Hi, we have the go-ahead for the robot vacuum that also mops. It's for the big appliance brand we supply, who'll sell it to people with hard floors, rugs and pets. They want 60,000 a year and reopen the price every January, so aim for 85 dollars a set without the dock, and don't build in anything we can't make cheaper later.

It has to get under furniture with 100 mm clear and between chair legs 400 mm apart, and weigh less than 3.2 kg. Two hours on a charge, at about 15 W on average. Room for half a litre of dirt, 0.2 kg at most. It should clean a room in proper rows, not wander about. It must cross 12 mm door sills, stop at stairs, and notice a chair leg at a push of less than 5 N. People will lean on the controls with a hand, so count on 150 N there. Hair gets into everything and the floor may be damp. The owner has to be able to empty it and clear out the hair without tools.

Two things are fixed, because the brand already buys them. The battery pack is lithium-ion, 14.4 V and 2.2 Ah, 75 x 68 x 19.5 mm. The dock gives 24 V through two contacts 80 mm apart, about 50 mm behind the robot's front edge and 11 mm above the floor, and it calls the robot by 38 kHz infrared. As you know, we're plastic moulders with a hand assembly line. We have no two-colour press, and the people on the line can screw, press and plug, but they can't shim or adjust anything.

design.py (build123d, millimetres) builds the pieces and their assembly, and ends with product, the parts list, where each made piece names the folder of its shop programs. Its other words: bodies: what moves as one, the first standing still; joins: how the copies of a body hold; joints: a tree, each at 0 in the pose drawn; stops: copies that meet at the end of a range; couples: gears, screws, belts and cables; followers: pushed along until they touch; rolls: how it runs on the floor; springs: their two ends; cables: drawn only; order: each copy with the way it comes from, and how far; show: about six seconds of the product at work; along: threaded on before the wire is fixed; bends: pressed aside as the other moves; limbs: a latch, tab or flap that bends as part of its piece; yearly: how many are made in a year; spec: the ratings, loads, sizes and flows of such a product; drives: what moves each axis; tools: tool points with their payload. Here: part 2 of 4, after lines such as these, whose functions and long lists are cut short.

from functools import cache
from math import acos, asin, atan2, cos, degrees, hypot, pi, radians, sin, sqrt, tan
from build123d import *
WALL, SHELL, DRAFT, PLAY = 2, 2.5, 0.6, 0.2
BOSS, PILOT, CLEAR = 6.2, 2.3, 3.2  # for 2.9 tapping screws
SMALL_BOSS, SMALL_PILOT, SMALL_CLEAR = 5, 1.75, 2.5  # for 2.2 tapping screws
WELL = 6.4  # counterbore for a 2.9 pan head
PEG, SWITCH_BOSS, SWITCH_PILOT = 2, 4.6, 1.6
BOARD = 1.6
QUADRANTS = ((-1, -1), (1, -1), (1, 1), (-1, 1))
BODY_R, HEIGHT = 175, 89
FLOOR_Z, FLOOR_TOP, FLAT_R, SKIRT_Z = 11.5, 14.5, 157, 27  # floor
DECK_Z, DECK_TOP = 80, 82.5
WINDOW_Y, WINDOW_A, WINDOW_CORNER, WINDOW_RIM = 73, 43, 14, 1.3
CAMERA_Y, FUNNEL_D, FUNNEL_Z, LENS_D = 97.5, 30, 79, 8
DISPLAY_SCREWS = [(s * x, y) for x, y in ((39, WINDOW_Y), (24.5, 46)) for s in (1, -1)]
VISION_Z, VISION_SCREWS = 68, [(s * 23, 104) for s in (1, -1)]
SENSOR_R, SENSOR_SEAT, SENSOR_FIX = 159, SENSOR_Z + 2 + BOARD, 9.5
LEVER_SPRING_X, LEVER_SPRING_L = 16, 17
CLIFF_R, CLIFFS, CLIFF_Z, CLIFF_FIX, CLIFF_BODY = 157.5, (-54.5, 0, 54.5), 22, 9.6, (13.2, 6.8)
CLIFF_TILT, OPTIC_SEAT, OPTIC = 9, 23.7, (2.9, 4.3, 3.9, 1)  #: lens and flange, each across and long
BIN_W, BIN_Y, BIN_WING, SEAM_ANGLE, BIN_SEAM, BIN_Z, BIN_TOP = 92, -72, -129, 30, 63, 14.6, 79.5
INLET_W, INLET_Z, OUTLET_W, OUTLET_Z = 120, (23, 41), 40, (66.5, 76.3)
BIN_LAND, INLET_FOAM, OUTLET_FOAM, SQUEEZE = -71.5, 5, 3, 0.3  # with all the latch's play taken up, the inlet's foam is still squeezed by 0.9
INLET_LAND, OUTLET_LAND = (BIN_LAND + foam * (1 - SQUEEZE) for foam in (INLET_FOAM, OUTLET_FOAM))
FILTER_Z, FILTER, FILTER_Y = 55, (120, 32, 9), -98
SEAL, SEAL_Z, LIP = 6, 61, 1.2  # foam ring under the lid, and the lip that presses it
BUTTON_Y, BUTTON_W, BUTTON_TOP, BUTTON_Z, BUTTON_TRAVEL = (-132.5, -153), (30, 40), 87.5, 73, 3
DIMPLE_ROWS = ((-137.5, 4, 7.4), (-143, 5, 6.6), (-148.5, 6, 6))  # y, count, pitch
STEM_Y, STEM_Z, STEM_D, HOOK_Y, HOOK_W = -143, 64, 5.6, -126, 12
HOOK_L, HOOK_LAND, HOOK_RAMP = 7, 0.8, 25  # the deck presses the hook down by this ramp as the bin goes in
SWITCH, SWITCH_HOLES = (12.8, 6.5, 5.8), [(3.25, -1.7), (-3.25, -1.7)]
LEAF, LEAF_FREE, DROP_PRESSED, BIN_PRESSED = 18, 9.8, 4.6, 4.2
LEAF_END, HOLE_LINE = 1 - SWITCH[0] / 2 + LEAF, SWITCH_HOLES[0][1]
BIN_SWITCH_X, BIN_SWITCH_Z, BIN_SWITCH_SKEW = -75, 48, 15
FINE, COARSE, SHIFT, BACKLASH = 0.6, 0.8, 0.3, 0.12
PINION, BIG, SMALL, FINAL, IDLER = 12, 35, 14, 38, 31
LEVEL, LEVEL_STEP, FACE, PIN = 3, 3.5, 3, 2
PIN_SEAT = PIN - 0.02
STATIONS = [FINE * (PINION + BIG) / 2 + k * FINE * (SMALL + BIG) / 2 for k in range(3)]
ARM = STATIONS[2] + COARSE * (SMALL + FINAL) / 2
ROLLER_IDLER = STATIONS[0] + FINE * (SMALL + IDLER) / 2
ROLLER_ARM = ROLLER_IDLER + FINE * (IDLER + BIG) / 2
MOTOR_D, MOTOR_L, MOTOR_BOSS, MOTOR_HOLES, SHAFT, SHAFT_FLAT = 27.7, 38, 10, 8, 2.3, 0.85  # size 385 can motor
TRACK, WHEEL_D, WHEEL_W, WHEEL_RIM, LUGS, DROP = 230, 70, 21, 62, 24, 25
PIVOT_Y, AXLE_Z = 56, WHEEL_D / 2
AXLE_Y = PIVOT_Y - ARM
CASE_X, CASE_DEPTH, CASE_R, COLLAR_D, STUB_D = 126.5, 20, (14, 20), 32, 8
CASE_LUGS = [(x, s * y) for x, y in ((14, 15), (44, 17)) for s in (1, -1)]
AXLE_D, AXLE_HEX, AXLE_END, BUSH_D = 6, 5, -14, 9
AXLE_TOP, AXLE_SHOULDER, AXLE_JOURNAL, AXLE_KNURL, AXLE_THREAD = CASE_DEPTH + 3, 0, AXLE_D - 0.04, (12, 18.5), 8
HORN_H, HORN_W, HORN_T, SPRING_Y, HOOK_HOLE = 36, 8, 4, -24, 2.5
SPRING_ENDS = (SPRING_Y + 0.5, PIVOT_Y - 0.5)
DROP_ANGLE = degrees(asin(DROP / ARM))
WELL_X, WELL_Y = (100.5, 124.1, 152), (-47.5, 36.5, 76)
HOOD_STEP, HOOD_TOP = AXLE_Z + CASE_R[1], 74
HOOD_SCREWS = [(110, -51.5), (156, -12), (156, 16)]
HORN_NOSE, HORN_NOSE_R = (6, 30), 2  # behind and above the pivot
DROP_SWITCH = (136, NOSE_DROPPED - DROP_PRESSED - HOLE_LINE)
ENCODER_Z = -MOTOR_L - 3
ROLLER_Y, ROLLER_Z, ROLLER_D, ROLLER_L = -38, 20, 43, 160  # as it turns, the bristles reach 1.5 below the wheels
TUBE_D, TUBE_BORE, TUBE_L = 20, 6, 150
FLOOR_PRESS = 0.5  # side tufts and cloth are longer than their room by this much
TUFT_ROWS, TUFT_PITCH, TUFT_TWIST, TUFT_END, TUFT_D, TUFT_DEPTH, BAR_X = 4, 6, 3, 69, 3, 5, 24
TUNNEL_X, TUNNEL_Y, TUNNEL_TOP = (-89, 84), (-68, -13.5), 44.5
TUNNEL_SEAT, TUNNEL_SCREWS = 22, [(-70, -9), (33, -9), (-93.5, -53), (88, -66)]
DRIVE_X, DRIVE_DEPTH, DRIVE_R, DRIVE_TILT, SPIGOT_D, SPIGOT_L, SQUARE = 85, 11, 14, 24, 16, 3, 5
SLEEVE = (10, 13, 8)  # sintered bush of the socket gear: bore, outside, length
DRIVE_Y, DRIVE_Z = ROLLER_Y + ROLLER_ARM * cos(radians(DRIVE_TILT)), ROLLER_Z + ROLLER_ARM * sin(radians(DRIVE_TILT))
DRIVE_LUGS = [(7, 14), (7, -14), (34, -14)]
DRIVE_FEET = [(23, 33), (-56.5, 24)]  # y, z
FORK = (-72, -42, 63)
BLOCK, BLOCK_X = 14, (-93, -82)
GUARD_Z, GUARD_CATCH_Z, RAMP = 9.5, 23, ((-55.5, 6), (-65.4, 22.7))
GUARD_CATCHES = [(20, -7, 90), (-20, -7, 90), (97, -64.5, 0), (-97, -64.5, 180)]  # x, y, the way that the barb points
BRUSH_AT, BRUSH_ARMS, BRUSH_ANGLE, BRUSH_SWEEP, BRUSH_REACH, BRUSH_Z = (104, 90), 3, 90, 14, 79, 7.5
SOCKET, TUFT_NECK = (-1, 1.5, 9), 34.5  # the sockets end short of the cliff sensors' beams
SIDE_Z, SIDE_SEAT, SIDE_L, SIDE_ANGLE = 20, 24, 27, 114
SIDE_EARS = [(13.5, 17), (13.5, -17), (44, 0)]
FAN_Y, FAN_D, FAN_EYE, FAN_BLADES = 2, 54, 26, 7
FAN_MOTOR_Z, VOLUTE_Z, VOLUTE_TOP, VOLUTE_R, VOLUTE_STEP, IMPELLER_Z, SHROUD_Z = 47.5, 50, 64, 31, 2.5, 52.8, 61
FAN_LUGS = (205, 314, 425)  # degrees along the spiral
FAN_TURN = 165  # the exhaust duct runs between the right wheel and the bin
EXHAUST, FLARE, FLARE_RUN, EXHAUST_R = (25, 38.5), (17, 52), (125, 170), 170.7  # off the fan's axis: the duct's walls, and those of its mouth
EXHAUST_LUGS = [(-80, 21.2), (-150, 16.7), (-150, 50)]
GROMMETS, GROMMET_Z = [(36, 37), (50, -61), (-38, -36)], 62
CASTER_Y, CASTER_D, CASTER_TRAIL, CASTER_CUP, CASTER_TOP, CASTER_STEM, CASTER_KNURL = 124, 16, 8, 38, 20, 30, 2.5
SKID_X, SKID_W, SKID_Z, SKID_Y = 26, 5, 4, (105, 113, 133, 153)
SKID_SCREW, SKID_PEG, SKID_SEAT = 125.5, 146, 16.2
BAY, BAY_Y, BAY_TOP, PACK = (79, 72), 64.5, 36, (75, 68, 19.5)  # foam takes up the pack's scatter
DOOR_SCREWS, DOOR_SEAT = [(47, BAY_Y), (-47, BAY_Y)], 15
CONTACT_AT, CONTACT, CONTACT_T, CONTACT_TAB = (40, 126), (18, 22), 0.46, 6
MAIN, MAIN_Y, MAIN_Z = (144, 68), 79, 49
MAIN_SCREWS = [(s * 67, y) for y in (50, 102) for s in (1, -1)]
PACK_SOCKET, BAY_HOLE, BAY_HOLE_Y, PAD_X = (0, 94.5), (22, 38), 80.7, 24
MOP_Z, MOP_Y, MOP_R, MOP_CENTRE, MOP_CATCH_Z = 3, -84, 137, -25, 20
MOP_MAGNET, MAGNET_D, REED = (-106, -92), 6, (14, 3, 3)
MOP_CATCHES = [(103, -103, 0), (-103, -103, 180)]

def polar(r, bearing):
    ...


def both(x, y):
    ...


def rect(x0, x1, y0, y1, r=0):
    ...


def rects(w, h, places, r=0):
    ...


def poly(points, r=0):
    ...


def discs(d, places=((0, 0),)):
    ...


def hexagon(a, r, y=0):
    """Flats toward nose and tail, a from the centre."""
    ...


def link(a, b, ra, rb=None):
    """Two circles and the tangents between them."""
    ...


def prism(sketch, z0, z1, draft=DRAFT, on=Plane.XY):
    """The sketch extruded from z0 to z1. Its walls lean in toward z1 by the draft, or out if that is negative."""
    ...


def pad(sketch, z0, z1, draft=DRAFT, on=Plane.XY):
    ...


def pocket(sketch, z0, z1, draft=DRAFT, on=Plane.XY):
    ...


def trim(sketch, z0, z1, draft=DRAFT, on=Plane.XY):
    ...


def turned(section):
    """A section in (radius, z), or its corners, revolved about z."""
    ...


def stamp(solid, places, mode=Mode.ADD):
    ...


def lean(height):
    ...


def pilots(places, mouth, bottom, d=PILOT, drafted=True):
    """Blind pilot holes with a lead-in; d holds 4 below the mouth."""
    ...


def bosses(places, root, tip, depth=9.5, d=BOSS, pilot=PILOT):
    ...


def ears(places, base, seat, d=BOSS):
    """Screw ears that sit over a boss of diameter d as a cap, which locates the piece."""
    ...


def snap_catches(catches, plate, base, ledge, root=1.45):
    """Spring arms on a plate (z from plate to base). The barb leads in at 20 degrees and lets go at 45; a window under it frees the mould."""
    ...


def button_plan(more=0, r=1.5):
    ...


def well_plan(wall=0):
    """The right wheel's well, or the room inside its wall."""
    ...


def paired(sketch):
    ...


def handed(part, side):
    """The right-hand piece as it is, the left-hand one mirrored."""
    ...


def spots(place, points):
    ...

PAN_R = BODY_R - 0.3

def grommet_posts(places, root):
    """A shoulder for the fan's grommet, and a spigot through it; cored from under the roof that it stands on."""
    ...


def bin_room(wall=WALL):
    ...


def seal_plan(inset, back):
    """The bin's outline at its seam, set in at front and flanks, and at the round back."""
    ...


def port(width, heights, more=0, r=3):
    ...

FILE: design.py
def make_button():
    """Pressed down, its hook leaves the deck and the bin can be drawn out."""
    under = BUTTON_TOP - WALL
    with BuildPart() as p:
        pad(button_plan(), BUTTON_Z, BUTTON_TOP)
        fillet(p.edges().group_by(Axis.Z)[-1], 0.6)
        pad(rect(-HOOK_W / 2, HOOK_W / 2, BUTTON_Y[0] - 1, HOOK_Y + HOOK_L), BUTTON_Z, BUTTON_Z + 3.5)
        crest, toe = DECK_TOP - PLAY, HOOK_Y + HOOK_L
        ramp = poly([(HOOK_Y - 1, BUTTON_Z), (toe, BUTTON_Z), (toe, crest - (HOOK_L - HOOK_LAND) * tan(radians(HOOK_RAMP))), (HOOK_Y + HOOK_LAND, crest), (HOOK_Y - 1, crest)])
        add(prism(rect(0.1 - HOOK_W / 2, HOOK_W / 2 - 0.1, HOOK_Y - 0.05, toe - 0.1), BUTTON_Z + 3, DECK_TOP) & prism(ramp, -HOOK_W, HOOK_W, 0, Plane.YZ))
        pocket(rects(HOOK_W - 4, HOOK_L - 3.4, [(0, HOOK_Y + HOOK_L / 2 - 0.1)]), BUTTON_Z, DECK_Z - 1.5)
        pocket(button_plan(-1.6, 0.6), BUTTON_Z, under)
        bosses([(0, STEM_Y)], under, STEM_Z, 20, STEM_D)
        with Locations(*[((k - (n - 1) / 2) * pitch, y, BUTTON_TOP + 0.5) for y, n, pitch in DIMPLE_ROWS for k in range(n)]):
            Sphere(1.1, mode=Mode.SUBTRACT)
    return p.part


def make_filter_frame():
    """Parts the dust room from the clean side, and carries mesh and filter."""
    w, d, h = FILTER
    top = FILTER_Z + WALL
    with BuildPart() as p:
        add(bin_room(WALL + 0.3))
        trim(rects(400, 400, [(0, 0)]), FILTER_Z, top, 0)
        pad(rects(w + 3.4, d + 3.4, [(0, FILTER_Y)], 2), top, top + h - 1)
        pad(rects(30, 1.6, [(0, FILTER_Y - d / 2 - 10)]), top, top + 10)  # finger grip, on the clean side
        pocket(rects(w - 0.4, d - 0.4, [(0, FILTER_Y)], 0.5), top, top + h, -DRAFT)
        pocket(rects(w / 4 - 3, d - 5, [((k - 1.5) * (w / 4 - 0.5), FILTER_Y) for k in range(4)], 2), FILTER_Z, top, 0)
    return p.part


def sheet(sketch, thickness):
    with BuildPart() as p:
        extrude(sketch, thickness, dir=(0, 0, 1))
    return p.part


def make_lid_gasket():
    """Seals lid, body and filter frame against each other."""
    return sheet(seal_plan(WALL - PLAY, WALL + 0.1) - seal_plan(WALL + SEAL, WALL + SEAL + 0.3), SEAL)


FLAP, FLAP_TOP = (INLET_W + 8, 28, 0.5), INLET_Z[1] + 7
FLAP_PLANE = Plane(Pos(0, BIN_Y - WALL - 0.6 - lean(BIN_SEAM - FLAP_TOP), FLAP_TOP) * Rot(90 - DRAFT, 0, 0))


def make_bin_flap():
    """Hangs behind the inlet; the air lifts it, and it keeps the dust in when the bin is carried."""
    with BuildPart() as p:
        pad(rect(-FLAP[0] / 2, FLAP[0] / 2, -FLAP[1], 0, 2), 0, FLAP[2], 0, FLAP_PLANE)
    return p.part


def gasket(width, heights, foam):
    half = (heights[1] - heights[0]) / 2
    return sheet(port(width, (-half, half), foam + 0.1, foam + 2) - port(width, (-half, half), 0, 2), foam)


def make_inlet_gasket():
    return gasket(INLET_W, INLET_Z, INLET_FOAM)


def make_outlet_gasket():
    return gasket(OUTLET_W, OUTLET_Z, OUTLET_FOAM)


# ---- Gears
# Every gear pin and all teeth get a synthetic grease for plastics (PAO, NLGI 2) before the gear lids go on


@cache
def teeth(module, count, shift):
    """Involute outline, 20 degrees, with a tooth on +x."""
    angle, pitch = radians(20), module * count / 2
    base, tip, root = pitch * cos(angle), pitch + module * (1 + shift), pitch - module * (1.25 - shift)
    involute = lambda a: tan(a) - a
    half = lambda r: (pi / 2 + 2 * shift * tan(angle) - BACKLASH / 2 / module) / count + involute(angle) - involute(acos(min(1, base / r)))
    start, step = max(base, root), 2 * pi / count
    at = lambda r, a: (r * cos(a), r * sin(a))
    flank = [start, (2 * start + tip) / 3, tip]
    edges = []
    for k in range(count):
        a = k * step
        rise, fall = [at(r, a - half(r)) for r in flank], [at(r, a + half(r)) for r in flank[::-1]]
        foot, heel, following = at(root, a - half(start)), at(root, a + half(start)), at(root, a + step - half(start))
        edges += [Edge.make_three_point_arc(*rise), Edge.make_line(rise[2], fall[0]), Edge.make_three_point_arc(*fall), Edge.make_line(heel, following)]
        if root < base:
            edges += [Edge.make_line(foot, rise[0]), Edge.make_line(fall[2], heel)]
    return Sketch([Face(Wire(edges))])


def flatted(d):
    """Section of a motor shaft with its flat."""
    return discs(d) & rect(-d, SHAFT_FLAT + (d - SHAFT) / 2, -d, d)


def square(size, r=0.6):
    return rects(size, size, [(0, 0)], r)


PINION_Z, PINION_W, STEP_W, FINAL_W = LEVEL - 0.2, 4.2, 4, 6
GEAR_Z = [LEVEL + k * LEVEL_STEP for k in range(4)]
GEAR_TOP = [GEAR_Z[0] + FACE + STEP_W, GEAR_Z[1] + FACE + STEP_W, GEAR_Z[3] + FINAL_W]
END_PLAY = 0.15


def make_pinion():
    with BuildPart() as p:
        pad(teeth(FINE, PINION, SHIFT), 0, PINION_W, 0)
        pocket(flatted(SHAFT - 0.04), 0, PINION_W, 0)
    return p.part


def step_gear(module, height):
    with BuildPart() as p:
        pad(teeth(FINE, BIG, -SHIFT), 0, FACE, 0)
        pad(teeth(module, SMALL, SHIFT), FACE, height, 0)
        pocket(discs(15) - discs(6), 0, 1.2, 5)
        pocket(discs(PIN + 0.1), 0, height, 0)
    return p.part


def make_step_gear():
    return step_gear(FINE, FACE + STEP_W)


def make_last_step_gear():
    return step_gear(COARSE, GEAR_TOP[2] - GEAR_Z[2])


def make_axle_gear():
    z0, z1 = GEAR_Z[3], GEAR_TOP[2]
    with BuildPart() as p:
        pad(teeth(COARSE, FINAL, -SHIFT), z0, z1, 0)
        pocket(discs(23.5), z0, z0 + 1.8, 3)
        pocket(discs(23.5), z1, z1 - 1.8, 3)
        pad(discs(10), z0 + 2, 4 + END_PLAY)
        pad(discs(10), z1 - 2, CASE_DEPTH - 1 - END_PLAY)
        pocket(discs(AXLE_D - 0.1), 0, z1, 0)
        pocket(discs(AXLE_D + 0.1), AXLE_KNURL[0], 0, -DRAFT)
    return p.part


def make_idler():
    with BuildPart() as p:
        pad(teeth(FINE, IDLER, -SHIFT), 0, FACE + 0.5, 0)
        pocket(discs(PIN + 0.1), 0, FACE + 0.5, 0)
    return p.part


def make_socket_gear():
    """Last gear of the roller drive; its hub is the journal and holds the square socket."""
    z0, z1, r = GEAR_Z[1], GEAR_Z[1] + FACE + 0.5, SLEEVE[0] / 2 - 0.06
    with BuildPart() as p:
        pad(teeth(FINE, BIG, SHIFT), z0, z1, 0)
        add(turned([(0, -SPIGOT_L), (r - 0.2, -SPIGOT_L), (r, z0 - SLEEVE[2] + 0.2), (r, z0), (0, z0)]))
        pad(discs(3.9), z1, DRIVE_DEPTH + WALL, 0)
        pocket(square(SQUARE + 0.3), -SPIGOT_L, z0 + 0.5)
        pocket(square(SQUARE + 1.1), -SPIGOT_L, 0.4 - SPIGOT_L, 44)
    return p.part


# ---- Wheel module: z runs outboard from the motor's face, x toward the axle


def case_plan(wall=0):
    return link((0, 0), (ARM, 0), CASE_R[0] - wall, CASE_R[1] - wall)


SCREW_HOLES = [(0, MOTOR_HOLES), (0, -MOTOR_HOLES)]


def motor_seat(z0, z1, turn=Location()):
    """Pilot and screw holes of a 385 motor's face."""
    pocket(discs(MOTOR_BOSS + 0.1) + discs(2.8, spots(turn, SCREW_HOLES)), z0, z1, 0)


def pin_posts(places, root, tips, bottom, d, post=4.8):
    for place, tip in zip(places, tips):
        pad(discs(post, [place]), tip, root, -DRAFT)
        pilots([place], tip, bottom, d, False)


def make_gear_case():
    """Gear case and suspension arm in one; it swings on the collar round the motor."""
    with BuildPart() as p:
        pad(case_plan(), 0, CASE_DEPTH)
        pocket(case_plan(WALL), CASE_DEPTH, WALL, DRAFT)
        pad(discs(COLLAR_D + 2.4) - case_plan(1), 0, WALL, 0)
        pad(discs(COLLAR_D) - discs(MOTOR_D + 0.3), 0, -3, 0)
        pad(discs(SMALL_BOSS + 0.4, CASE_LUGS), 0, CASE_DEPTH)
        pilots(CASE_LUGS, CASE_DEPTH, 7, SMALL_PILOT)
        pin_posts([(x, 0) for x in STATIONS], WALL, [z - END_PLAY for z in GEAR_Z], 0.9, PIN_SEAT)
        pad(discs(BUSH_D + 4, [(ARM, 0)]), WALL, 3)
        pocket(discs(BUSH_D - 0.06, [(ARM, 0)]), 0, 3, 0)
        motor_seat(0, WALL)
    return p.part


LID_SEAT = CASE_DEPTH + 1.2


def gear_lid(side):
    """Closes the case with a lip; carries the outer pivot and the horn for the spring, whose nose works the drop switch."""
    top, tip, nose = CASE_DEPTH + WALL, (0, -side * HORN_H), (HORN_NOSE[0], -side * HORN_NOSE[1])
    with BuildPart() as p:
        pad(case_plan(lean(CASE_DEPTH)) + discs(SMALL_BOSS, CASE_LUGS) + link((0, 0), tip, HORN_W / 2) + link((0, nose[1]), nose, HORN_NOSE_R), CASE_DEPTH, top, 0)
        pad(link((0, 0), tip, HORN_W / 2) - case_plan(-0.5), top - HORN_T, CASE_DEPTH, 0)
        pad(case_plan(WALL + 0.15) - case_plan(WALL + 1.2) - discs(2 * SMALL_BOSS, CASE_LUGS), CASE_DEPTH, CASE_DEPTH - 1.5, 0)
        pin_posts([(x, 0) for x in STATIONS], CASE_DEPTH, [z + END_PLAY for z in GEAR_TOP], top - 0.9, PIN + 0.04)
        pad(discs(3.6), CASE_DEPTH, PINION_Z + PINION_W + 0.6)  # keeps the pinion on its shaft
        pad(discs(13), top, top + 1.2)
        pad(discs(BUSH_D + 4, [(ARM, 0)]), top, top + 1)
        pad(discs(STUB_D) - discs(4), top + 1.2, top + 4, 0)
        pocket(discs(SMALL_BOSS + 0.6, CASE_LUGS), LID_SEAT, top, 0)
        pocket(discs(BUSH_D - 0.06, [(ARM, 0)]) + discs(SMALL_CLEAR, CASE_LUGS) + discs(HOOK_HOLE, [tip]), top - HORN_T, top + 2, 0)
    return p.part


def make_gear_lid_right():
    return gear_lid(1)


def make_gear_lid_left():
    return gear_lid(-1)


def make_axle():
    """Knurled where the gear sits; the hexagon drives the wheel."""
    r, z = AXLE_JOURNAL / 2, AXLE_SHOULDER
    with BuildPart() as p:
        add(turned([(0, z), (r - 0.1, z), (r, z + 0.3), (r, AXLE_TOP - 0.4), (r - 0.4, AXLE_TOP), (0, AXLE_TOP)]))
        pad(hexagon(AXLE_HEX / 2, 0), AXLE_END, z, 0)
        pocket(discs(3), AXLE_END, AXLE_END + AXLE_THREAD, 0)
        pocket(discs(2.5), AXLE_END, AXLE_END + AXLE_THREAD + 2, 0)
    return p.part


WHEEL_MID = TRACK / 2 - CASE_X


def rim_form():
    r, half = WHEEL_RIM / 2, WHEEL_W / 2
    return turned([(0, -half), (r - 0.2, -half), (r, -1.5), (r + 1, -1), (r + 1, 1), (r, 1.5), (r - 0.2, half), (0, half)])


def hex_core(top):
    """The wheel's socket has no draft, so that the axle bears over its whole length."""
    return prism(hexagon(AXLE_HEX / 2 + 0.01, 0), AXLE_END - WHEEL_MID, top, 0)


def make_wheel():
    half, socket, mouth = WHEEL_W / 2, AXLE_END - WHEEL_MID, -WHEEL_MID - END_PLAY
    with BuildPart() as p:
        add(rim_form())
        for side in (1, -1):
            pocket(discs(WHEEL_RIM - 4.4), side * half, side * 1.25, 1)
            with PolarLocations(0, 6):
                add(prism(rect(4, WHEEL_RIM / 2 - 1.5, -0.8, 0.8), 0, side * (half - 3)))
        pad(discs(10.4), 0, mouth)
        pad(discs(11.4), 0, -half + 3)
        add(hex_core(mouth), mode=Mode.SUBTRACT)
        pocket(hexagon(AXLE_HEX / 2 + 0.4, 0), mouth, mouth - 0.7, 30)
        pocket(discs(6.6), socket - WALL, -half, -DRAFT)
        pocket(discs(3.2), socket - WALL, socket, 0)
    return p.part


def make_tyre():
    """Moulded onto the wheel, with cross lugs for sills."""
    r, half = WHEEL_D / 2, WHEEL_W / 2
    with BuildPart() as p:
        add(turned([(0, -half), (r - 1, -half), (r, 1 - half), (r, half - 1), (r - 1, half), (0, half)]))
        with PolarLocations(0, LUGS, 180 / LUGS):
            add(prism(poly([(r - 1.6, -1.2), (r + 1, -1.9), (r + 1, 1.9), (r - 1.6, 1.2)]), -half, half, 0), mode=Mode.SUBTRACT)
        add(rim_form(), mode=Mode.SUBTRACT)
    return p.part


def hood_form(wall=0):
    step = HOOD_STEP + WALL - wall
    side = rect(-60, 90, AXLE_Z, step) + (discs(2 * (HOOD_TOP - AXLE_Z - wall), [(AXLE_Y, AXLE_Z)]) & rect(-60, 90, AXLE_Z, HEIGHT))
    block = prism(well_plan(wall), AXLE_Z, HOOD_TOP + 1) & prism(side, 0, BODY_R, 0, Plane.YZ)
    return block - prism(rect(CASE_X + 2.7 - wall, BODY_R, -60, 90), step, HEIGHT, -DRAFT)


HORN_X = CASE_X + CASE_DEPTH + WALL - HORN_T / 2
SPRING_Z = AXLE_Z + HORN_H


def hood_notches(more=0):
    return [prism(discs(d + PLAY + 2 * more, [(PIVOT_Y, AXLE_Z)]), x0, x1, 0, Plane.YZ) for d, x0, x1 in ((COLLAR_D, WELL_X[1] - 1, WELL_X[1] + 3), (STUB_D, WELL_X[2] - 3, WELL_X[2] + 1))]


def spring_eye():
    return prism(discs(HOOK_HOLE, [(SPRING_Y, SPRING_Z)]), HORN_X - 2, 2 * BODY_R, 0, Plane.YZ)


def wheel_hood(side):
    """Covers wheel and arm. Its roof is the upper stop, the end of the horn's slot the lower one."""
    roof, a = HOOD_STEP + WALL, radians(DROP_ANGLE)
    stop = PIVOT_Y - (HORN_W / 2 + (roof - AXLE_Z) * sin(a)) / cos(a)
    with BuildPart() as p:
        add(hood_form())
        ears(HOOD_SCREWS, AXLE_Z, AXLE_Z + 1.5)
        add(hood_form(WALL), mode=Mode.SUBTRACT)
        add(hood_notches(), mode=Mode.SUBTRACT)
        pocket(rect(HORN_X - HORN_T / 2 - 0.5, HORN_X + HORN_T / 2 + 0.5, stop, PIVOT_Y + HORN_W / 2 + 1), HOOD_STEP, roof, 0)
        fin = rect(HORN_X - 1.2, HORN_X + 1.2, SPRING_Y - 12, SPRING_Y + 4) + rect(HORN_X - 3.5, HORN_X + 3.5, SPRING_Y - 12, SPRING_Y - 10.4)
        pad(fin, SPRING_Z + 4, roof, -DRAFT)
        add(spring_eye(), mode=Mode.SUBTRACT)
        peg, screw = spots(Pos(*DROP_SWITCH), SWITCH_HOLES)
        pad(discs(PEG - 0.1, [peg]), roof, roof + 4)
        pad(discs(SWITCH_BOSS, [screw]), HOOD_STEP, roof - 5)
        pilots([screw], roof, roof - 5, SWITCH_PILOT)
    return handed(p.part, side)


def make_wheel_hood_right():
    return wheel_hood(1)


def make_wheel_hood_left():
    return wheel_hood(-1)


# ---- Roller module

TRAIN = Rot(0, 0, DRIVE_TILT)
DRIVE_PINS = spots(TRAIN, [(STATIONS[0], 0), (ROLLER_IDLER, 0)])
DRIVE_OUT = spots(TRAIN, [(ROLLER_ARM, 0)])[0]
DRIVE_SCREWS = spots(TRAIN, DRIVE_LUGS)
FOOT_T = 3
SLEEVE_Z = GEAR_Z[1] - END_PLAY - SLEEVE[2]


def drive_plan(wall=0):
    return link((0, 0), DRIVE_OUT, DRIVE_R - wall)


def foot_holes(reach=0):
    return [prism(discs(CLEAR, [(DRIVE_Y - y, DRIVE_DEPTH / 2)]), z - DRIVE_Z - 0.5, z - DRIVE_Z + FOOT_T + 0.5 + reach, 0, Plane.XZ) for y, z in DRIVE_FEET]


def make_roller_gear_case():
    """z runs outboard from the motor's face, x rearward, y down."""
    with BuildPart() as p:
        pad(drive_plan(), 0, DRIVE_DEPTH)
        for (y, z), inward in zip(DRIVE_FEET, (1, -1)):
            ends = sorted((DRIVE_Y - y - 4 * inward, DRIVE_Y - y + 9 * inward))
            pad(rect(*ends, DRIVE_Z - z - FOOT_T, DRIVE_Z - z), 0, DRIVE_DEPTH - 0.5, 0.5)
        pocket(drive_plan(WALL), DRIVE_DEPTH, WALL, DRAFT)
        pad(discs(SMALL_BOSS + 0.2, DRIVE_SCREWS), 0, DRIVE_DEPTH)
        pilots(DRIVE_SCREWS, DRIVE_DEPTH, WALL, SMALL_PILOT)
        pin_posts(DRIVE_PINS, WALL, [z - END_PLAY for z in GEAR_Z], 0.9, PIN_SEAT, 4)
        pad(discs(SPIGOT_D, [DRIVE_OUT]), 0, -SPIGOT_L, 0)
        pad(discs(SLEEVE[1] + 2 * WALL, [DRIVE_OUT]), WALL, GEAR_Z[1] - 0.5)
        pocket(discs(SLEEVE[1] - 0.08, [DRIVE_OUT]), SLEEVE_Z, SLEEVE_Z + 3, 0)
        pocket(discs(SLEEVE[1] - 0.08, [DRIVE_OUT]), SLEEVE_Z + 3, GEAR_Z[1], -DRAFT)
        pocket(discs(SLEEVE[0] + 0.6, [DRIVE_OUT]), SLEEVE_Z, -SPIGOT_L, 0)
        motor_seat(0, WALL, TRAIN)
        add(foot_holes(), mode=Mode.SUBTRACT)
    return p.part


def make_roller_gear_lid():
    top = DRIVE_DEPTH + WALL
    with BuildPart() as p:
        pad(drive_plan(lean(DRIVE_DEPTH)) + discs(SMALL_BOSS, DRIVE_SCREWS), DRIVE_DEPTH, top, 0)
        pad(drive_plan(WALL + 0.15) - drive_plan(WALL + 1.2) - discs(2 * SMALL_BOSS, DRIVE_SCREWS), DRIVE_DEPTH, DRIVE_DEPTH - 0.7, 0)
        pin_posts(DRIVE_PINS, DRIVE_DEPTH, [GEAR_TOP[0] + END_PLAY] * 2, top, PIN + 0.04)
        pad(discs(4.8, DRIVE_PINS), top, top + 1)
        pad(discs(3.6), DRIVE_DEPTH, PINION_Z + PINION_W + 0.6)  # keeps the pinion on its shaft
        pad(discs(8, [DRIVE_OUT]), DRIVE_DEPTH, GEAR_TOP[0] + END_PLAY)
        pocket(discs(4.05, [DRIVE_OUT]) + discs(SMALL_CLEAR, DRIVE_SCREWS), DRIVE_DEPTH - 1, top, 0)
    return p.part


def tunnel_form(wall=0):
    (x0, x1), (y0, y1), top = TUNNEL_X, TUNNEL_Y, TUNNEL_TOP - wall
    shoulder = rect(ROLLER_Y, 0, ROLLER_Z, 60) - discs(2 * (top - ROLLER_Z + 0.1), [(ROLLER_Y, ROLLER_Z)])
    return prism(rect(x0 + wall, x1 - wall, y0 + wall, y1 - wall), FLOOR_TOP, top) - prism(shoulder, -100, 100, 0, Plane.YZ)


def tunnel_notches(more=0):
    """For the bearing block on the left, and for the gear case's spigot on the right."""
    (x0, x1), block, spigot = TUNNEL_X, BLOCK / 2 + 0.1 + more, SPIGOT_D / 2 + 0.15 + more
    return [
        prism(rect(x0 - 1, x0 + 3, ROLLER_Y - block, ROLLER_Y + block), ROLLER_Z + block - 0.05, FLOOR_TOP, -DRAFT),
        prism(discs(2 * spigot - 0.1, [(ROLLER_Y, ROLLER_Z)]), x1 - 3, x1 + 1, 0, Plane.YZ),
        prism(rect(x1 - 3, x1 + 1, ROLLER_Y - spigot, ROLLER_Y + spigot), ROLLER_Z, FLOOR_TOP, -DRAFT),
    ]


def bin_switch_place():
    """Skewed, so that the bin's front meets only the end of the leaf."""
    face, skew = BIN_Y - lean(BIN_SEAM - BIN_SWITCH_Z - SWITCH[2] / 2), radians(BIN_SWITCH_SKEW)
    return Location((BIN_SWITCH_X, face + LEAF_END * sin(skew) + (HOLE_LINE + BIN_PRESSED) * cos(skew), BIN_SWITCH_Z), (0, 0, 180 + BIN_SWITCH_SKEW))


def make_roller_housing():
    """Tunnel over the roller, with the outlet to the bin at its back."""
    y0 = TUNNEL_Y[0]
    with BuildPart() as p:
        add(tunnel_form())
        ears(TUNNEL_SCREWS, FLOOR_TOP, TUNNEL_SEAT)
        pad(port(INLET_W, INLET_Z, INLET_FOAM + 0.3, 5), -y0 - 1, -INLET_LAND, 0, Plane.XZ)
        add(tunnel_form(WALL), mode=Mode.SUBTRACT)
        pocket(port(INLET_W, INLET_Z, r=2), -y0 - 3, -INLET_LAND, 0, Plane.XZ)
        for notch in tunnel_notches():
            add(notch, mode=Mode.SUBTRACT)
        pad(rects(1.4, 20, [(x, -52) for x in (-80, -55, -20, 20, 55)]) + rects(135, 1.4, [(-12.5, -52)]), TUNNEL_TOP, TUNNEL_TOP + 3)
        grommet_posts(GROMMETS[1:], TUNNEL_TOP - WALL - 0.3)
        peg, screw = spots(bin_switch_place(), SWITCH_HOLES)
        pad(discs(PEG + 1.6, [peg]) + discs(SWITCH_BOSS, [screw]), TUNNEL_TOP, BIN_SWITCH_Z)
        pad(discs(PEG - 0.1, [peg]), BIN_SWITCH_Z, BIN_SWITCH_Z + 4)
        pilots([screw], BIN_SWITCH_Z, BIN_SWITCH_Z - 4.7, SWITCH_PILOT)
        pad(rects(1.8, 6, [(FORK[0] + x, FORK[1]) for x in (3, -3)]), TUNNEL_TOP, FORK[2])  # fork for the leads
    return p.part


CAP_END, CAP_PLUG, FELT = (ROLLER_L - TUBE_L) / 2, 7, 1
SPIGOT_FACE = DRIVE_X - SPIGOT_L - TUBE_L / 2
CAP_NECKS = (SPIGOT_FACE - FELT + 0.1, CAP_END)  # the felt rings bear on the gear case's spigot and on the idle bush
CAP_PINS = [s * (TUBE_L - CAP_PLUG) / 2 for s in (1, -1)]
TUFT_PLACES = [  # along, round: chevron rows, each half a pitch from the last, with no tuft over the guard's bars; at rest the floor lies between two rows
    (z, 360 / TUFT_ROWS * (row + 0.5) - DRIVE_TILT + TUFT_TWIST * (abs(z) - TUFT_END / 2) / TUFT_PITCH)
    for row in range(TUFT_ROWS) for z in range(row % 2 * TUFT_PITCH // 2 - TUFT_END, TUFT_END + 1, TUFT_PITCH) if abs(z) != BAR_X
]
TUFT_ROOT = TUBE_D / 2 - TUFT_DEPTH


def tuft_place(z, turn):
    return Pos(0, 0, z) * Rot(0, 0, turn) * Rot(0, 90, 0)


def make_roller_core():
    """Thick enough for blind holes, in which the tufts are stapled."""
    with BuildPart() as p:
        pad(discs(TUBE_D) - discs(TUBE_BORE), -TUBE_L / 2, TUBE_L / 2, 0)
        stamp(prism(discs(TUFT_D), TUFT_ROOT, TUBE_D, 0), [tuft_place(*t) for t in TUFT_PLACES], Mode.SUBTRACT)
        pocket(discs(PIN, [(0, z) for z in CAP_PINS]), -TUBE_D, TUBE_D, 0, Plane.XZ)
    return p.part


CAP_HOLE = discs(PIN + PLAY, [(0, -CAP_PLUG / 2)])


def roller_cap(neck, shoulder):
    """Plug with its cross hole, hair flange, a collar that backs the felt ring, and the ring's seat."""
    r, flange = TUBE_BORE / 2, TUBE_D / 2 + 0.8
    add(turned([(0, -CAP_PLUG), (r - 0.4, -CAP_PLUG), (r + 0.04, 0.6 - CAP_PLUG), (r + 0.04, 0), (flange, 0), (flange, 2), (7.1, 2), (7, neck), (5.5, neck), (5.4, 2), (3.7, 2), (3.6, shoulder), (0, shoulder)]))
    pocket(CAP_HOLE, -r - 1, r + 1, 0, Plane.XZ)


def make_drive_cap():
    with BuildPart() as p:
        roller_cap(CAP_NECKS[0], SPIGOT_FACE - PLAY)
        pad(square(SQUARE), SPIGOT_FACE - PLAY, SPIGOT_FACE + 4.5)
        pocket(discs(2.2), SPIGOT_FACE + 4.5, -0.5)
    return p.part


def make_idle_cap():
    r = AXLE_D / 2 - 0.05
    with BuildPart() as p:
        roller_cap(CAP_NECKS[1], CAP_END + FELT)
        add(turned([(0, CAP_END + FELT), (r, CAP_END + FELT), (r, CAP_END + 5.6), (r - 0.5, CAP_END + 6.2), (0, CAP_END + 6.2)]))
        pocket(discs(2.2), CAP_END + 6.2, -0.5)
    return p.part


def make_bearing_block():
    length = BLOCK_X[1] - BLOCK_X[0]
    with BuildPart() as p:
        pad(square(BLOCK, 3.5), 0, length)
        pocket(discs(BUSH_D - 0.06), 0, 3, 0)
        pocket(discs(BUSH_D - 0.2), 3, length - WALL)
    return p.part


def make_felt_ring():
    return sheet(discs(16) - discs(7), FELT)


RAMP_ANGLE = degrees(atan2(RAMP[1][1] - RAMP[0][1], RAMP[0][0] - RAMP[1][0]))
RAMP_BACK = RAMP[0][0] - WALL / sin(radians(RAMP_ANGLE))
MOUTH_X, MOUTH_Y = ROLLER_L / 2 + 1, ROLLER_Y + 20.5

def make_roller_guard():
    """Frames the mouth, holds the bearing block in, and its ramp leads the dirt up to the bin."""
    (y0, z0), (y1, z1) = RAMP
    ramp = poly([(y0, z0), (y1, z1), (y1 - 0.05, z0 + (RAMP_BACK - y1) * tan(radians(RAMP_ANGLE))), (RAMP_BACK, z0)])
    with BuildPart() as p:
        pad(rect(-102, 102, -71, -2, 5), GUARD_Z, FLOOR_Z, 0)
        pad(rect(-MOUTH_X - WALL, MOUTH_X + WALL, y0 - 3, MOUTH_Y + WALL), GUARD_Z, z0, 3)
        pocket(rect(-MOUTH_X, MOUTH_X, -80, MOUTH_Y), z0 + 1, FLOOR_Z, -1)
        pocket(rect(-MOUTH_X, MOUTH_X, -80, MOUTH_Y), z0, z0 + 1, 0)
        width = prism(rects(2 * MOUTH_X + 1.4, 100, [(0, y0)]), z0, FLOOR_Z, 0) + prism(rects(2 * MOUTH_X - 0.2, 100, [(0, y0)]), FLOOR_Z, z1 + 1)
        add(prism(ramp, -90, 90, 0, Plane.YZ) & width)
        pad(rects(1.4, MOUTH_Y - y0 + 2, both(BAR_X, (MOUTH_Y + y0) / 2)), z0, z0 + 2.5, 0)
        pad(rect(BLOCK_X[0], BLOCK_X[1] - 1, ROLLER_Y - 3, ROLLER_Y + 3), FLOOR_Z, ROLLER_Z - BLOCK / 2)
        pad(rect(BLOCK_X[0] - 2.2, BLOCK_X[0] - 0.05, ROLLER_Y - 5, ROLLER_Y + 5), FLOOR_Z, ROLLER_Z + 2)
        pocket(rect(DRIVE_X - 0.7, DRIVE_X + DRIVE_DEPTH + 2.7, ROLLER_Y - 12.5, ROLLER_Y + 17.5, 1), GUARD_Z, FLOOR_Z, 0)
        snap_catches(GUARD_CATCHES, GUARD_Z, FLOOR_Z, GUARD_CATCH_Z)
    return p.part


BLADE = (ROLLER_L, 13, 1)


def make_pickup_blade():
    return sheet(rect(-BLADE[0] / 2, BLADE[0] / 2, -BLADE[1] / 2, BLADE[1] / 2, 1), BLADE[2])


# ---- Side brushes

ARM_TURNS = [Rot(0, 0, 360 / BRUSH_ARMS * k) for k in range(BRUSH_ARMS)]


def tuft_sockets(d, start, end):
    return [turn * prism(discs(d, [(BRUSH_SWEEP, BRUSH_Z)]), start, end, 0, Plane.YZ) for turn in ARM_TURNS]


def brush_hub(side, drilled=True):
    """Three tangent sockets, so that the tufts trail."""
    z = BRUSH_Z
    with BuildPart() as p:
        add(turned([(0, z - 2), (6.5, z - 2), (7, z - 4), (9, z - 4), (10, z - 1.5), (10, z + 1.5), (7.5, z + 1.5), (7, z + 0.8), (5.1, z + 0.8), (5, FLOOR_Z - 1), (0, FLOOR_Z - 1)]))
        stamp(prism(link((2, 9), (SOCKET[1] + 1, BRUSH_SWEEP - 1), 2), z - 1.4, z + 1.4, 0), ARM_TURNS)
        add(tuft_sockets(5, SOCKET[0], SOCKET[2]))
        if drilled:
            add(tuft_sockets(TUFT_D, SOCKET[1], SOCKET[2]), mode=Mode.SUBTRACT)
        pocket(square(SQUARE + 0.06), z, FLOOR_Z, -DRAFT)
        pocket(discs(2.8), z - 2, z, 0)
    return handed(p.part, side)


def make_brush_hub_right():
    return brush_hub(1)


def make_brush_hub_left():
    return brush_hub(-1)


# ---- Fan, built round its own axis

SPIRAL = Rot(0, 0, FAN_TURN)


def spiral(angle, more=0):
    r = VOLUTE_R + VOLUTE_STEP * (angle - 180) / 90 + more
    return r * cos(radians(angle)), r * sin(radians(angle))


FAN_SCREWS = spots(SPIRAL, [spiral(a, 3.8) for a in FAN_LUGS] + EXHAUST_LUGS)


def volute_plan(wall=0):
    """The spiral room with its exhaust duct, which flares toward the grille; or the outside of its wall."""
    (near, far), (start, end) = (EXHAUST[0] - wall, EXHAUST[1] + wall), FLARE_RUN
    with BuildSketch() as s:
        with BuildLine():
            tongue = 128 if not wall else 138
            ThreePointArc(*(spiral(a, wall) for a in (tongue, 200, 270)))
            ThreePointArc(*(spiral(a, wall) for a in (270, 315, 360)))
            ThreePointArc(*(spiral(a, wall) for a in (360, 405, 450)))
            tip = spiral(tongue, wall)
            Polyline((0, far), (-start, far), (-end, FLARE[1] + wall), (-end - 5, FLARE[0] - wall), (-end, FLARE[0] - wall), (-start, near), (tip[0], near), tip)
        make_face()
    return SPIRAL * s.sketch


def within_wall(less=0):
    return discs(2 * (EXHAUST_R - less), [(0, -FAN_Y)])


def make_volute():
    floor = VOLUTE_Z + WALL
    with BuildPart() as p:
        pad(volute_plan(WALL) & within_wall(), VOLUTE_TOP, VOLUTE_Z)
        pad(discs(SMALL_BOSS + 0.4, FAN_SCREWS), VOLUTE_TOP, VOLUTE_Z)
        pad(discs(28), VOLUTE_Z, FAN_MOTOR_Z)
        pocket(volute_plan(), VOLUTE_TOP, floor)
        pocket(discs(24), floor, FAN_MOTOR_Z + WALL)
        pilots(FAN_SCREWS, VOLUTE_TOP, floor, SMALL_PILOT)
        motor_seat(FAN_MOTOR_Z, floor)
    return p.part


DUCT_END, DUCT_TOP = OUTLET_LAND - FAN_Y, 77.5
GROMMET_EARS = [(x, y - FAN_Y) for x, y in GROMMETS]


def duct_plan(more, end):
    r = OUTLET_W / 2 + more
    return link((0, 0), (0, -120), r) & rect(-50, 50, end, 50)


def make_fan_lid():
    """Closes volute and exhaust duct, hangs in three grommets, and carries the duct from the bin to the impeller's eye."""
    top = VOLUTE_TOP + WALL
    plate = (volute_plan(WALL) & within_wall()) + discs(SMALL_BOSS + 1, FAN_SCREWS) + duct_plan(WALL + 0.3, DUCT_END + 1)
    for x, y in GROMMET_EARS:
        plate += link((x, y), (x / 2, y / 2), 7)
    with BuildPart() as p:
        pad(plate, VOLUTE_TOP, top, 0)
        pad(duct_plan(WALL, DUCT_END + 1), top, DUCT_TOP)
        pocket(duct_plan(0, DUCT_END + 2.5), top, DUCT_TOP, -DRAFT)
        pad(port(OUTLET_W, OUTLET_Z, 3.1, 2), -DUCT_END - 2.5, -DUCT_END, 0, Plane.XZ)
        pocket(port(OUTLET_W, OUTLET_Z, r=2), -DUCT_END - 3, -DUCT_END, 0, Plane.XZ)
        pocket(discs(FAN_EYE) + discs(8, GROMMET_EARS) + discs(SMALL_CLEAR, FAN_SCREWS), VOLUTE_TOP, top, 0)
    return p.part


def make_duct_cover():
    with BuildPart() as p:
        pad(duct_plan(WALL - 0.1, DUCT_END + 2.7), DUCT_TOP, DUCT_TOP + 1.8, 0)
        pad(duct_plan(0, DUCT_END + 3) - duct_plan(-1.2, DUCT_END), DUCT_TOP, DUCT_TOP - 1, 0)
    return p.part


def make_impeller():
    """Back plate with backward-curved blades."""
    height, r = SHROUD_Z - IMPELLER_Z, FAN_D / 2 - 0.8
    with BuildSketch() as blade:
        with BuildLine(mode=Mode.PRIVATE) as path:
            ThreePointArc(polar(12.5, 0), polar(19, 28), polar(r, 52))
        SlotArc(path.edges()[0], 1.3)
    with BuildPart() as p:
        pad(discs(FAN_D), 0, 1.5, 0)
        add(turned([(0, -2.3), (3.3, -2.3), (3.5, 0), (3.5, 1.5), (3, 4), (0, 4)]))
        with PolarLocations(0, FAN_BLADES):
            add(prism(blade.sketch, 1.5, height, 1.2))
        pocket(flatted(SHAFT - 0.06), -2.3, 4, 0)
    return p.part


def make_impeller_shroud():
    r = FAN_EYE / 2 - 0.5
    with BuildPart() as p:
        add(turned([(r - 1.9, -0.8), (r - 0.8, -0.8), (r - 0.8, 0), (FAN_D / 2, 0), (FAN_D / 2, 1.2), (r, 1.2), (r - 0.1, 4), (r - 1.3, 4)]))
    return p.part


# ---- Front wheel, door, contacts, cliff covers and mop

CASTER_Z, CASTER_W, CHEEK = CASTER_D / 2, 10, (5.3, 8)


def make_caster_fork():
    cheek = link((-CASTER_TRAIL, CASTER_Z), (-CASTER_TRAIL, CASTER_TOP + 10), 3.6, 4.8)
    with BuildPart() as p:
        pad(discs(CASTER_CUP), FLOOR_Z - 2, CASTER_TOP, 2)
        fillet(p.edges().sort_by(Axis.Z)[-1], 2)
        pocket(discs(CASTER_CUP - 2 * WALL), FLOOR_Z - 2, CASTER_TOP - WALL, 2)
        add(prism(paired(rect(*CHEEK, -20, 20)), CASTER_TOP - WALL, 0) & prism(cheek, -20, 20, 0, Plane.YZ))
        pad(discs(6), CASTER_TOP, CASTER_STEM)
        pilots([(0, 0)], CASTER_STEM, CASTER_TOP)
        pocket(discs(PIN_SEAT, [(-CASTER_TRAIL, CASTER_Z)]), -10, 10, 0, Plane.YZ)
    return p.part


def make_caster_wheel():
    r, half = CASTER_D / 2, CASTER_W / 2
    side = [(PIN / 2 + 0.05, half + 0.2), (2.6, half + 0.2), (2.8, 1.2), (r - 2.8, 1.2), (r - 2.6, half), (r - 0.9, half), (r - 0.2, half / 2)]
    with BuildPart() as p:
        add(turned([*side, (r, 0), *((x, -z) for x, z in side[::-1])]))
    return p.part


def make_skid():
    """Runner beside the front wheel: it lifts the nose over a sill until the wheel can take what is left of it."""
    heel, back, front, toe = SKID_Y
    side = lambda up: prism(poly([(heel, 20), (heel, FLOOR_Z - 0.6 + up), (back, SKID_Z + up), (front, SKID_Z + up), (toe, FLOOR_Z - 0.6 + up), (toe, 20)]), -SKID_W, SKID_W, 0, Plane.YZ)
    with BuildPart() as p:
        pad(rect(-SKID_W / 2, SKID_W / 2, heel + 0.1, toe - 0.1), FLOOR_Z, 0)
        add(side(0), mode=Mode.INTERSECT)
        cores = rect(-1.1, 1.1, back - 2, SKID_SCREW - 2.5) + rect(-1.1, 1.1, SKID_SCREW + 2.5, SKID_PEG - 3)
        add(prism(cores, FLOOR_Z, 0) & side(WALL), mode=Mode.SUBTRACT)
        pilots([(0, SKID_SCREW)], FLOOR_Z, SKID_Z + WALL, SMALL_PILOT)
        pad(discs(PEG, [(0, SKID_PEG)]), FLOOR_Z, FLOOR_TOP - 0.5)
    return p.part


def make_battery_door():
    ears_at = [(x, y - BAY_Y) for x, y in DOOR_SCREWS]
    with BuildPart() as p:
        pad(rects(BAY[0] + 6, BAY[1] + 6, [(0, 0)], 4) + link(*ears_at, 7), FLOOR_Z, FLOOR_Z - WALL, 45)
        rim = rects(*BAY, [(0, 0)], 2) - rects(BAY[0] - 3, BAY[1] - 3, [(0, 0)], 1)
        pad(rim + rects(BAY[0] - 1, 1.4, [(0, y) for y in (-18, 0, 18)]), FLOOR_Z, FLOOR_TOP, 0)
        pad(discs(BOSS + 3.8, ears_at), FLOOR_Z, DOOR_SEAT)
        pocket(discs(WELL, ears_at), DOOR_SEAT - WALL, FLOOR_Z - WALL, -DRAFT)
        pocket(discs(CLEAR, ears_at), DOOR_SEAT - WALL, DOOR_SEAT, 0)
    return p.part


def make_battery_pad():
    return sheet(rects(18, 50, [(0, 0)], 3), 3)


def make_lens_gasket():
    return sheet(discs(LENS_D + 6.2) - discs(LENS_D), 1.5)


CONTACT_BEND, CONTACT_FOLD, CONTACT_PLATE = 0.38, 3.5, CONTACT[1] - 3


def contact(rise, fold):
    """A plate with a tab at each end, rise high, and folded in by fold."""
    t, r, half = CONTACT_T, CONTACT_BEND, CONTACT[1] / 2
    high = rise if fold else rise + 5
    section = rect(-half, half, 0, high, r + t) - rect(t - half, half - t, t, high - t, r)
    section -= rect(fold - half, half - fold, 2 * t, high + 1) if fold else rect(-half - 1, half + 1, rise, high + 1)
    with BuildPart() as p:
        pad(section, -CONTACT_TAB / 2, CONTACT_TAB / 2, 0, Plane.YZ)
        pad(rects(CONTACT[0], CONTACT_PLATE, [(0, 0)], 2), 0, t, 0)
    return p.part


CONTACT_RISE = FLOOR_TOP - FLOOR_Z + 2 * CONTACT_T


def make_charge_contact():
    return contact(CONTACT_RISE, CONTACT_FOLD)


CLIFF_BOARD, CLIFF_FLANGE = (25, 12), 3.2
OPTICS = [Pos(0, 0, -CLIFF_Z) * Rot(0, s * CLIFF_TILT, 0) * Pos(0, 0, OPTIC_SEAT) for s in (1, -1)]  # their axes cross on the floor


def optic_x(z):
    """How far a cliff sensor's beams lie off its middle, at that height in the cover."""
    return (CLIFF_Z + z) * tan(radians(CLIFF_TILT))


def make_cliff_cover():
    """Black hood without a window: lamp and phototransistor look down a shaft each, so that light crosses over only by the floor."""
    depth, seat = CLIFF_Z - FLOOR_Z - 0.5, OPTICS[0].position.Z
    with BuildPart() as p:
        pad(rects(*CLIFF_BOARD, [(0, 0)], 2), 0, CLIFF_FLANGE)
        pad(rects(*CLIFF_BODY, [(0, 0)], 2), 0, -depth)
        # bevelled at front and back: either way round it stays inside the chassis' chamfer, on which a sill slides
        bevel = poly([(FLAT_R - CLIFF_R, -depth), (PAN_R - CLIFF_R, -depth), (PAN_R - CLIFF_R, SKIRT_Z - 1 - FLOOR_Z - depth)])
        for wedge in (bevel, bevel.mirror(Plane.YZ)):
            pocket(wedge, -CLIFF_BODY[0], CLIFF_BODY[0], 0, Plane.YZ)
        pocket(paired(rect(0.6, CLIFF_BODY[0] / 2 - 1.1, -2.2, 2.2, 1)), -depth, 0)
        for place, x in zip(OPTICS, (optic_x(CLIFF_FLANGE), -optic_x(CLIFF_FLANGE))):
            add(prism(discs(OPTIC[2] + 1.2, [(x, 0)]), CLIFF_FLANGE, 0) & (place * prism(discs(10), 0, 5, 0)), mode=Mode.SUBTRACT)
        pocket(discs(OPTIC[0] + 0.4, both(optic_x(seat / 2), 0)), 0, CLIFF_FLANGE, 0)
        pocket(discs(SMALL_CLEAR, [(CLIFF_FIX, 0)]) + discs(PEG + 0.1, [(-CLIFF_FIX, 0)]), 0, CLIFF_FLANGE, 0)
    return p.part


def mop_plan(more=0):
    return discs(2 * (MOP_R + more), [(0, MOP_CENTRE)]) & rect(-114 - more, 114 + more, -200, MOP_Y + more, 8 + more)


def make_mop_plate():
    top = MOP_Z + WALL
    with BuildPart() as p:
        pad(mop_plan(), MOP_Z, FLOOR_Z)
        pocket(mop_plan(-1.8), top, FLOOR_Z, -DRAFT)
        pad(rects(1.4, 200, [(x, MOP_Y) for x in (-75, -25, 25, 75)]) & mop_plan(-1), top, FLOOR_Z)
        pad(discs(MAGNET_D + 2.6, [MOP_MAGNET]) - discs(MAGNET_D + 0.15, [MOP_MAGNET]), top, FLOOR_Z - 1)
        snap_catches(MOP_CATCHES, MOP_Z, top, MOP_CATCH_Z, 1.9)
    return p.part


def make_mop_cloth():
    return sheet(mop_plan(1), MOP_Z + FLOOR_PRESS)


# ---- Springs

WHEEL_SPRING = dict(wire=0.8, outer=7, active_coils=44, free_length=49, fitted_length=SPRING_ENDS[1] - SPRING_ENDS[0], ends="hooks")
BUMPER_SPRING = dict(wire=0.45, outer=6, active_coils=10, free_length=21.5, fitted_length=LEVER_SPRING_L, ends="closed")
BUTTON_SPRING = dict(wire=0.7, outer=8, active_coils=6, free_length=21, fitted_length=BUTTON_TOP - WALL - BUTTON_Z + BUTTON_TRAVEL, ends="closed")


def coil(spring):
    """The room that coils and hooks take at the fitted length"""
    return sheet(discs(spring["outer"]) - discs(spring["outer"] - 2 * spring["wire"]), spring["fitted_length"])


def make_wheel_spring():
    return coil(WHEEL_SPRING)


def make_bumper_spring():
    return coil(BUMPER_SPRING)


def make_button_spring():
    return coil(BUTTON_SPRING)


# ---- Bare circuit boards

MAIN_HOLES = [(x, y - MAIN_Y) for x, y in MAIN_SCREWS]
DISPLAY_HOLES = [(x, y - WINDOW_Y) for x, y in DISPLAY_SCREWS]
VISION_HOLES = [(x, y - CAMERA_Y) for x, y in VISION_SCREWS]
TERMINALS = both(11, 0)
BOARDS = {  # corners, and holes as (diameter, places)
    "main": ([(s * MAIN[0] / 2, t * MAIN[1] / 2) for s, t in QUADRANTS], [(CLEAR, MAIN_HOLES)]),
    "display": ([(-30, -39), (30, -39), (44, -14), (44, 11), (-19, 11), (-19, 19), (-44, 19), (-44, -14)], [(SMALL_CLEAR, DISPLAY_HOLES)]),
    "vision": ([(-32, -12), (32, -12), (32, 35), (-32, 35)], [(SMALL_CLEAR, VISION_HOLES)]),
    "encoder": ([(-8, -13), (8, -13), (14, -6), (14, 8), (10, 12), (10, 25), (-10, 25), (-10, 12), (-14, 8), (-14, -6)], [(4, [(0, 0)]), (2.2, TERMINALS)]),
    "obstacle": ([(-13, -8), (13, -8), (13, 8), (11, 11.2), (-11, 11.2), (-13, 8)], [(SMALL_CLEAR, [(-SENSOR_FIX, 0)]), (PEG + 0.1, [(SENSOR_FIX, 0)])]),
    "cliff": ([(s * CLIFF_BOARD[0] / 2, t * CLIFF_BOARD[1] / 2) for s, t in QUADRANTS], [(SMALL_CLEAR, [(CLIFF_FIX, 0)]), (PEG + 0.1, [(-CLIFF_FIX, 0)])]),
}
# Sockets: x, y, and the angle of the row of pins
SIDE_SOCKETS = {"drop": (67, -21, 90), "wheel": (67, -8.5, 90), "cliff": (67.5, 4.5, 90), "outer eye": (67.5, 13.5, 90), "receiver": (58, 13, 90), "brush": (58, 22, 90), "inner eye": (58, 30, 0)}
MAIN_SOCKETS = {
    "battery": (PACK_SOCKET[0], PACK_SOCKET[1] - MAIN_Y, 0), "switch": (56, -28, 0), "roller": (46, -29, 0), "fan": (-46, -29, 0), "mop": (-56, -29, 0), "bin": (-59, -20, 0),
    "dock": (0, 29.5, 0), "nose eye": (-9, 30, 0), "nose cliff": (9, 30, 0), "nose receiver": (-17.5, 30, 0), "display": (22, -30, 0), "vision": (22, 14, 0),
    **{f"{side} {name}": (s * x, y, turn) for s, side in ((1, "right"), (-1, "left")) for name, (x, y, turn) in SIDE_SOCKETS.items()},
}
DISPLAY_SOCKET, VISION_SOCKET, ENCODER_SOCKET, OBSTACLE_SOCKET, CLIFF_SOCKET = (22, -6.5), (22, 26), (0, 18.4), (0, -4.2), (0, 0)


def bare_board(name):
    corners, holes = BOARDS[name]
    with BuildPart() as p:
        pad(poly(corners), 0, BOARD, 0)
        for d, places in holes:
            pocket(discs(d, places), 0, BOARD, 0)
    return p.part


def make_main_board():
    return bare_board("main")


def make_display_board():
    return bare_board("display")


def make_vision_board():
    return bare_board("vision")


def make_encoder_board():
    return bare_board("encoder")


def make_obstacle_board():
    return bare_board("obstacle")


def make_cliff_board():
    return bare_board("cliff")



FAN_MOTOR_L, MOTOR_THREAD = 26, 4


def screw(d, length, head, height, point):
    """Pan head with a cross recess."""
    tip = (0.1 * d, -length), (d / 2, 0.8 * d - length)
    blunt = (0.38 * d, -length), (d / 2, 0.12 * d - length)
    with BuildPart() as p:
        add(turned([(0, -length), *(tip if point else blunt), (d / 2, 0), (head / 2, 0), (head / 2, 0.55 * height), (0.32 * head, height), (0, height)]))
        pocket(rects(0.5 * head, 0.12 * head, [(0, 0)]) + rects(0.12 * head, 0.5 * head, [(0, 0)]), 0.5 * height, height, 0)
    return p.part


def make_screw():
    return screw(2.9, 9.5, 5.5, 2.4, True)


def make_short_screw():
    return screw(2.9, 6.5, 5.5, 2.4, True)


def make_small_screw():
    return screw(2.2, 6.5, 4.2, 1.8, True)


def make_long_small_screw():
    return screw(2.2, 9.5, 4.2, 1.8, True)


def make_switch_screw():
    return screw(2, 10, 3.8, 1.6, True)


def make_motor_screw():
    return screw(2.5, 5, 5, 2.1, False)


def make_axle_screw():
    return screw(3, 8, 5.6, 2.4, False)


WASHER = 0.8


def make_washer():
    return sheet(discs(9) - discs(3.2), WASHER)


def dowel(length, d=PIN):
    """The grooves of a grooved pin are left off"""
    return turned([(0, 0), (0.8, 0), (d / 2, 0.2), (d / 2, length - 0.2), (0.8, length), (0, length)])


def make_long_pin():
    return dowel(20)


def make_hinge_pin():
    """Its grooved half bites into the lid."""
    return dowel(20)


def make_pin():
    return dowel(12)


def make_roller_pin():
    return dowel(TUBE_D, PIN + 0.04)


def make_push_on_ring():
    return sheet(discs(6) - discs(SHAFT - 0.06), 0.3)


def make_caster_pin():
    """Knurled only where it sits in the cheek by which it enters; the wheel runs on its plain length."""
    length = 2 * CHEEK[1]
    with BuildPart() as p:
        add(dowel(length))
        pad(discs(PIN + 0.06), length - CASTER_KNURL, length - 0.2, 0)
    return p.part


def make_socket_bush():
    bore, outside, length = SLEEVE
    return turned([(bore / 2, 0), (outside / 2 - 0.3, 0), (outside / 2, 0.3), (outside / 2, length), (bore / 2 + 0.3, length), (bore / 2, length - 0.3)])


def make_bush():
    r = BUSH_D / 2
    return turned([(AXLE_D / 2, -3), (r - 0.3, -3), (r, -2.7), (r, 0), (5.5, 0), (5.5, 1), (AXLE_D / 2, 1)])


def can_motor(length, terminals):
    r = MOTOR_D / 2
    with BuildPart() as p:
        add(turned([(SHAFT / 2 + 0.03, 2), (MOTOR_BOSS / 2, 2), (MOTOR_BOSS / 2, 0), (r - 1, 0), (r, -1), (r, 0.6 - length), (r - 0.6, -length), (MOTOR_BOSS / 2, -length), (MOTOR_BOSS / 2, -length - 3), (SHAFT / 2 + 0.03, -length - 3)]))
        pocket(discs(2.5, SCREW_HOLES), 0, -MOTOR_THREAD, 0)
        pad(rects(0.5, 1.8, TERMINALS), -length, -length - terminals, 0)
    return p.part


def motor_shaft(back, front):
    with BuildPart() as p:
        pad(discs(SHAFT), back, front, 0)
        pocket(rect(SHAFT_FLAT, SHAFT, -SHAFT, SHAFT), 2.4, front, 0)
    return p.part


def make_wheel_motor():
    return can_motor(MOTOR_L, 5.5)


MAGNET_Z = ENCODER_Z - BOARD - 1.7


def make_wheel_motor_shaft():
    return motor_shaft(MAGNET_Z - 3, PINION_Z + PINION_W)


def make_roller_motor():
    return can_motor(MOTOR_L, 4)


def make_roller_motor_shaft():
    return motor_shaft(-MOTOR_L - 3, PINION_Z + PINION_W)


def make_fan_motor():
    return can_motor(FAN_MOTOR_L, 2)


def make_fan_motor_shaft():
    return motor_shaft(-FAN_MOTOR_L - 3, IMPELLER_Z + 5.5 - FAN_MOTOR_Z)


def make_encoder_magnet():
    return sheet(discs(16) - discs(SHAFT + 0.04), 2.5)


SIDE_TOP, SIDE_CAN = SIDE_Z + 12, 25


def make_side_gearmotor():
    with BuildPart() as p:
        pad(link((0, 0), (SIDE_L, 0), 13), SIDE_Z, SIDE_TOP, 0)
        for x, y in SIDE_EARS:
            pad(link((x, y), (min(x, SIDE_L), 0), 3.5), SIDE_SEAT, SIDE_SEAT + WALL, 0)
        pad(discs(24.4, [(SIDE_L, 0)]), SIDE_TOP, SIDE_TOP + SIDE_CAN, 0)
        pad(discs(6.5, [(SIDE_L, 0)]) + rects(0.5, 1.8, [(SIDE_L + x, 0) for x in (8, -8)]), SIDE_TOP + SIDE_CAN, SIDE_TOP + SIDE_CAN + 2, 0)
        pocket(discs(CLEAR, SIDE_EARS), SIDE_SEAT, SIDE_SEAT + WALL, 0)
        pocket(discs(7), SIDE_Z, SIDE_TOP - WALL, 0)
    return p.part


def make_side_output():
    with BuildPart() as p:
        pad(discs(6.94), FLOOR_Z - 1, SIDE_TOP - WALL, 0)
        pad(square(SQUARE), BRUSH_Z, FLOOR_Z - 1, 0)
        pocket(discs(2.5), BRUSH_Z, BRUSH_Z + 5, 0)
    return p.part


def make_side_tuft():
    """A bundle of bristles that fans out and droops to the floor."""
    with BuildPart() as p:
        pad(discs(TUFT_D - 0.04), SOCKET[1], TUFT_NECK, 0, Plane.YZ)
        with BuildSketch(Plane.YZ.offset(TUFT_NECK)):
            Circle((TUFT_D - 0.04) / 2)
        with BuildSketch(Plane.YZ.offset(BRUSH_REACH)):
            with Locations((0, 2 - FLOOR_PRESS - BRUSH_Z)):
                Ellipse(4.4, 2)
        loft()
    return p.part


def make_roller_tuft():
    """Folded over a staple that bites into the hole's wall; the staple is left off"""
    r, splay = TUFT_D / 2 + 0.02, 2
    tip = sqrt((ROLLER_D / 2) ** 2 - splay**2)
    return turned([(0, TUFT_ROOT), (r, TUFT_ROOT), (r, TUBE_D / 2 + 0.2), (splay, tip), (0, tip)])


def make_battery():
    w, length, h = PACK
    cells = discs(h, [((k - 1.5) * (w - h) / 3, h / 2) for k in range(4)]) + rect((h - w) / 2, (w - h) / 2, 1.5, h - 1.5)
    with BuildPart() as p:
        pad(cells, -length / 2, length / 2, 0, Plane.XZ)
        pad(poly([(-15, 1.6), (15, 0.3), (15, 0.6), (-9, 1.6)]), -3.5, 3.5, 0, Plane.YZ)  # pull tab
    return p.part


def make_microswitch():
    with BuildPart() as p:
        pad(rects(*SWITCH[:2], [(0, 0)]), 0, SWITCH[2], 0)
        pad(rects(0.9, 3.5, [(x, -SWITCH[1] / 2 - 1.5) for x in (-5, 0, 5)]), 2.6, 3.2, 0)
        pocket(discs(PEG, SWITCH_HOLES), 0, SWITCH[2], 0)
    return p.part
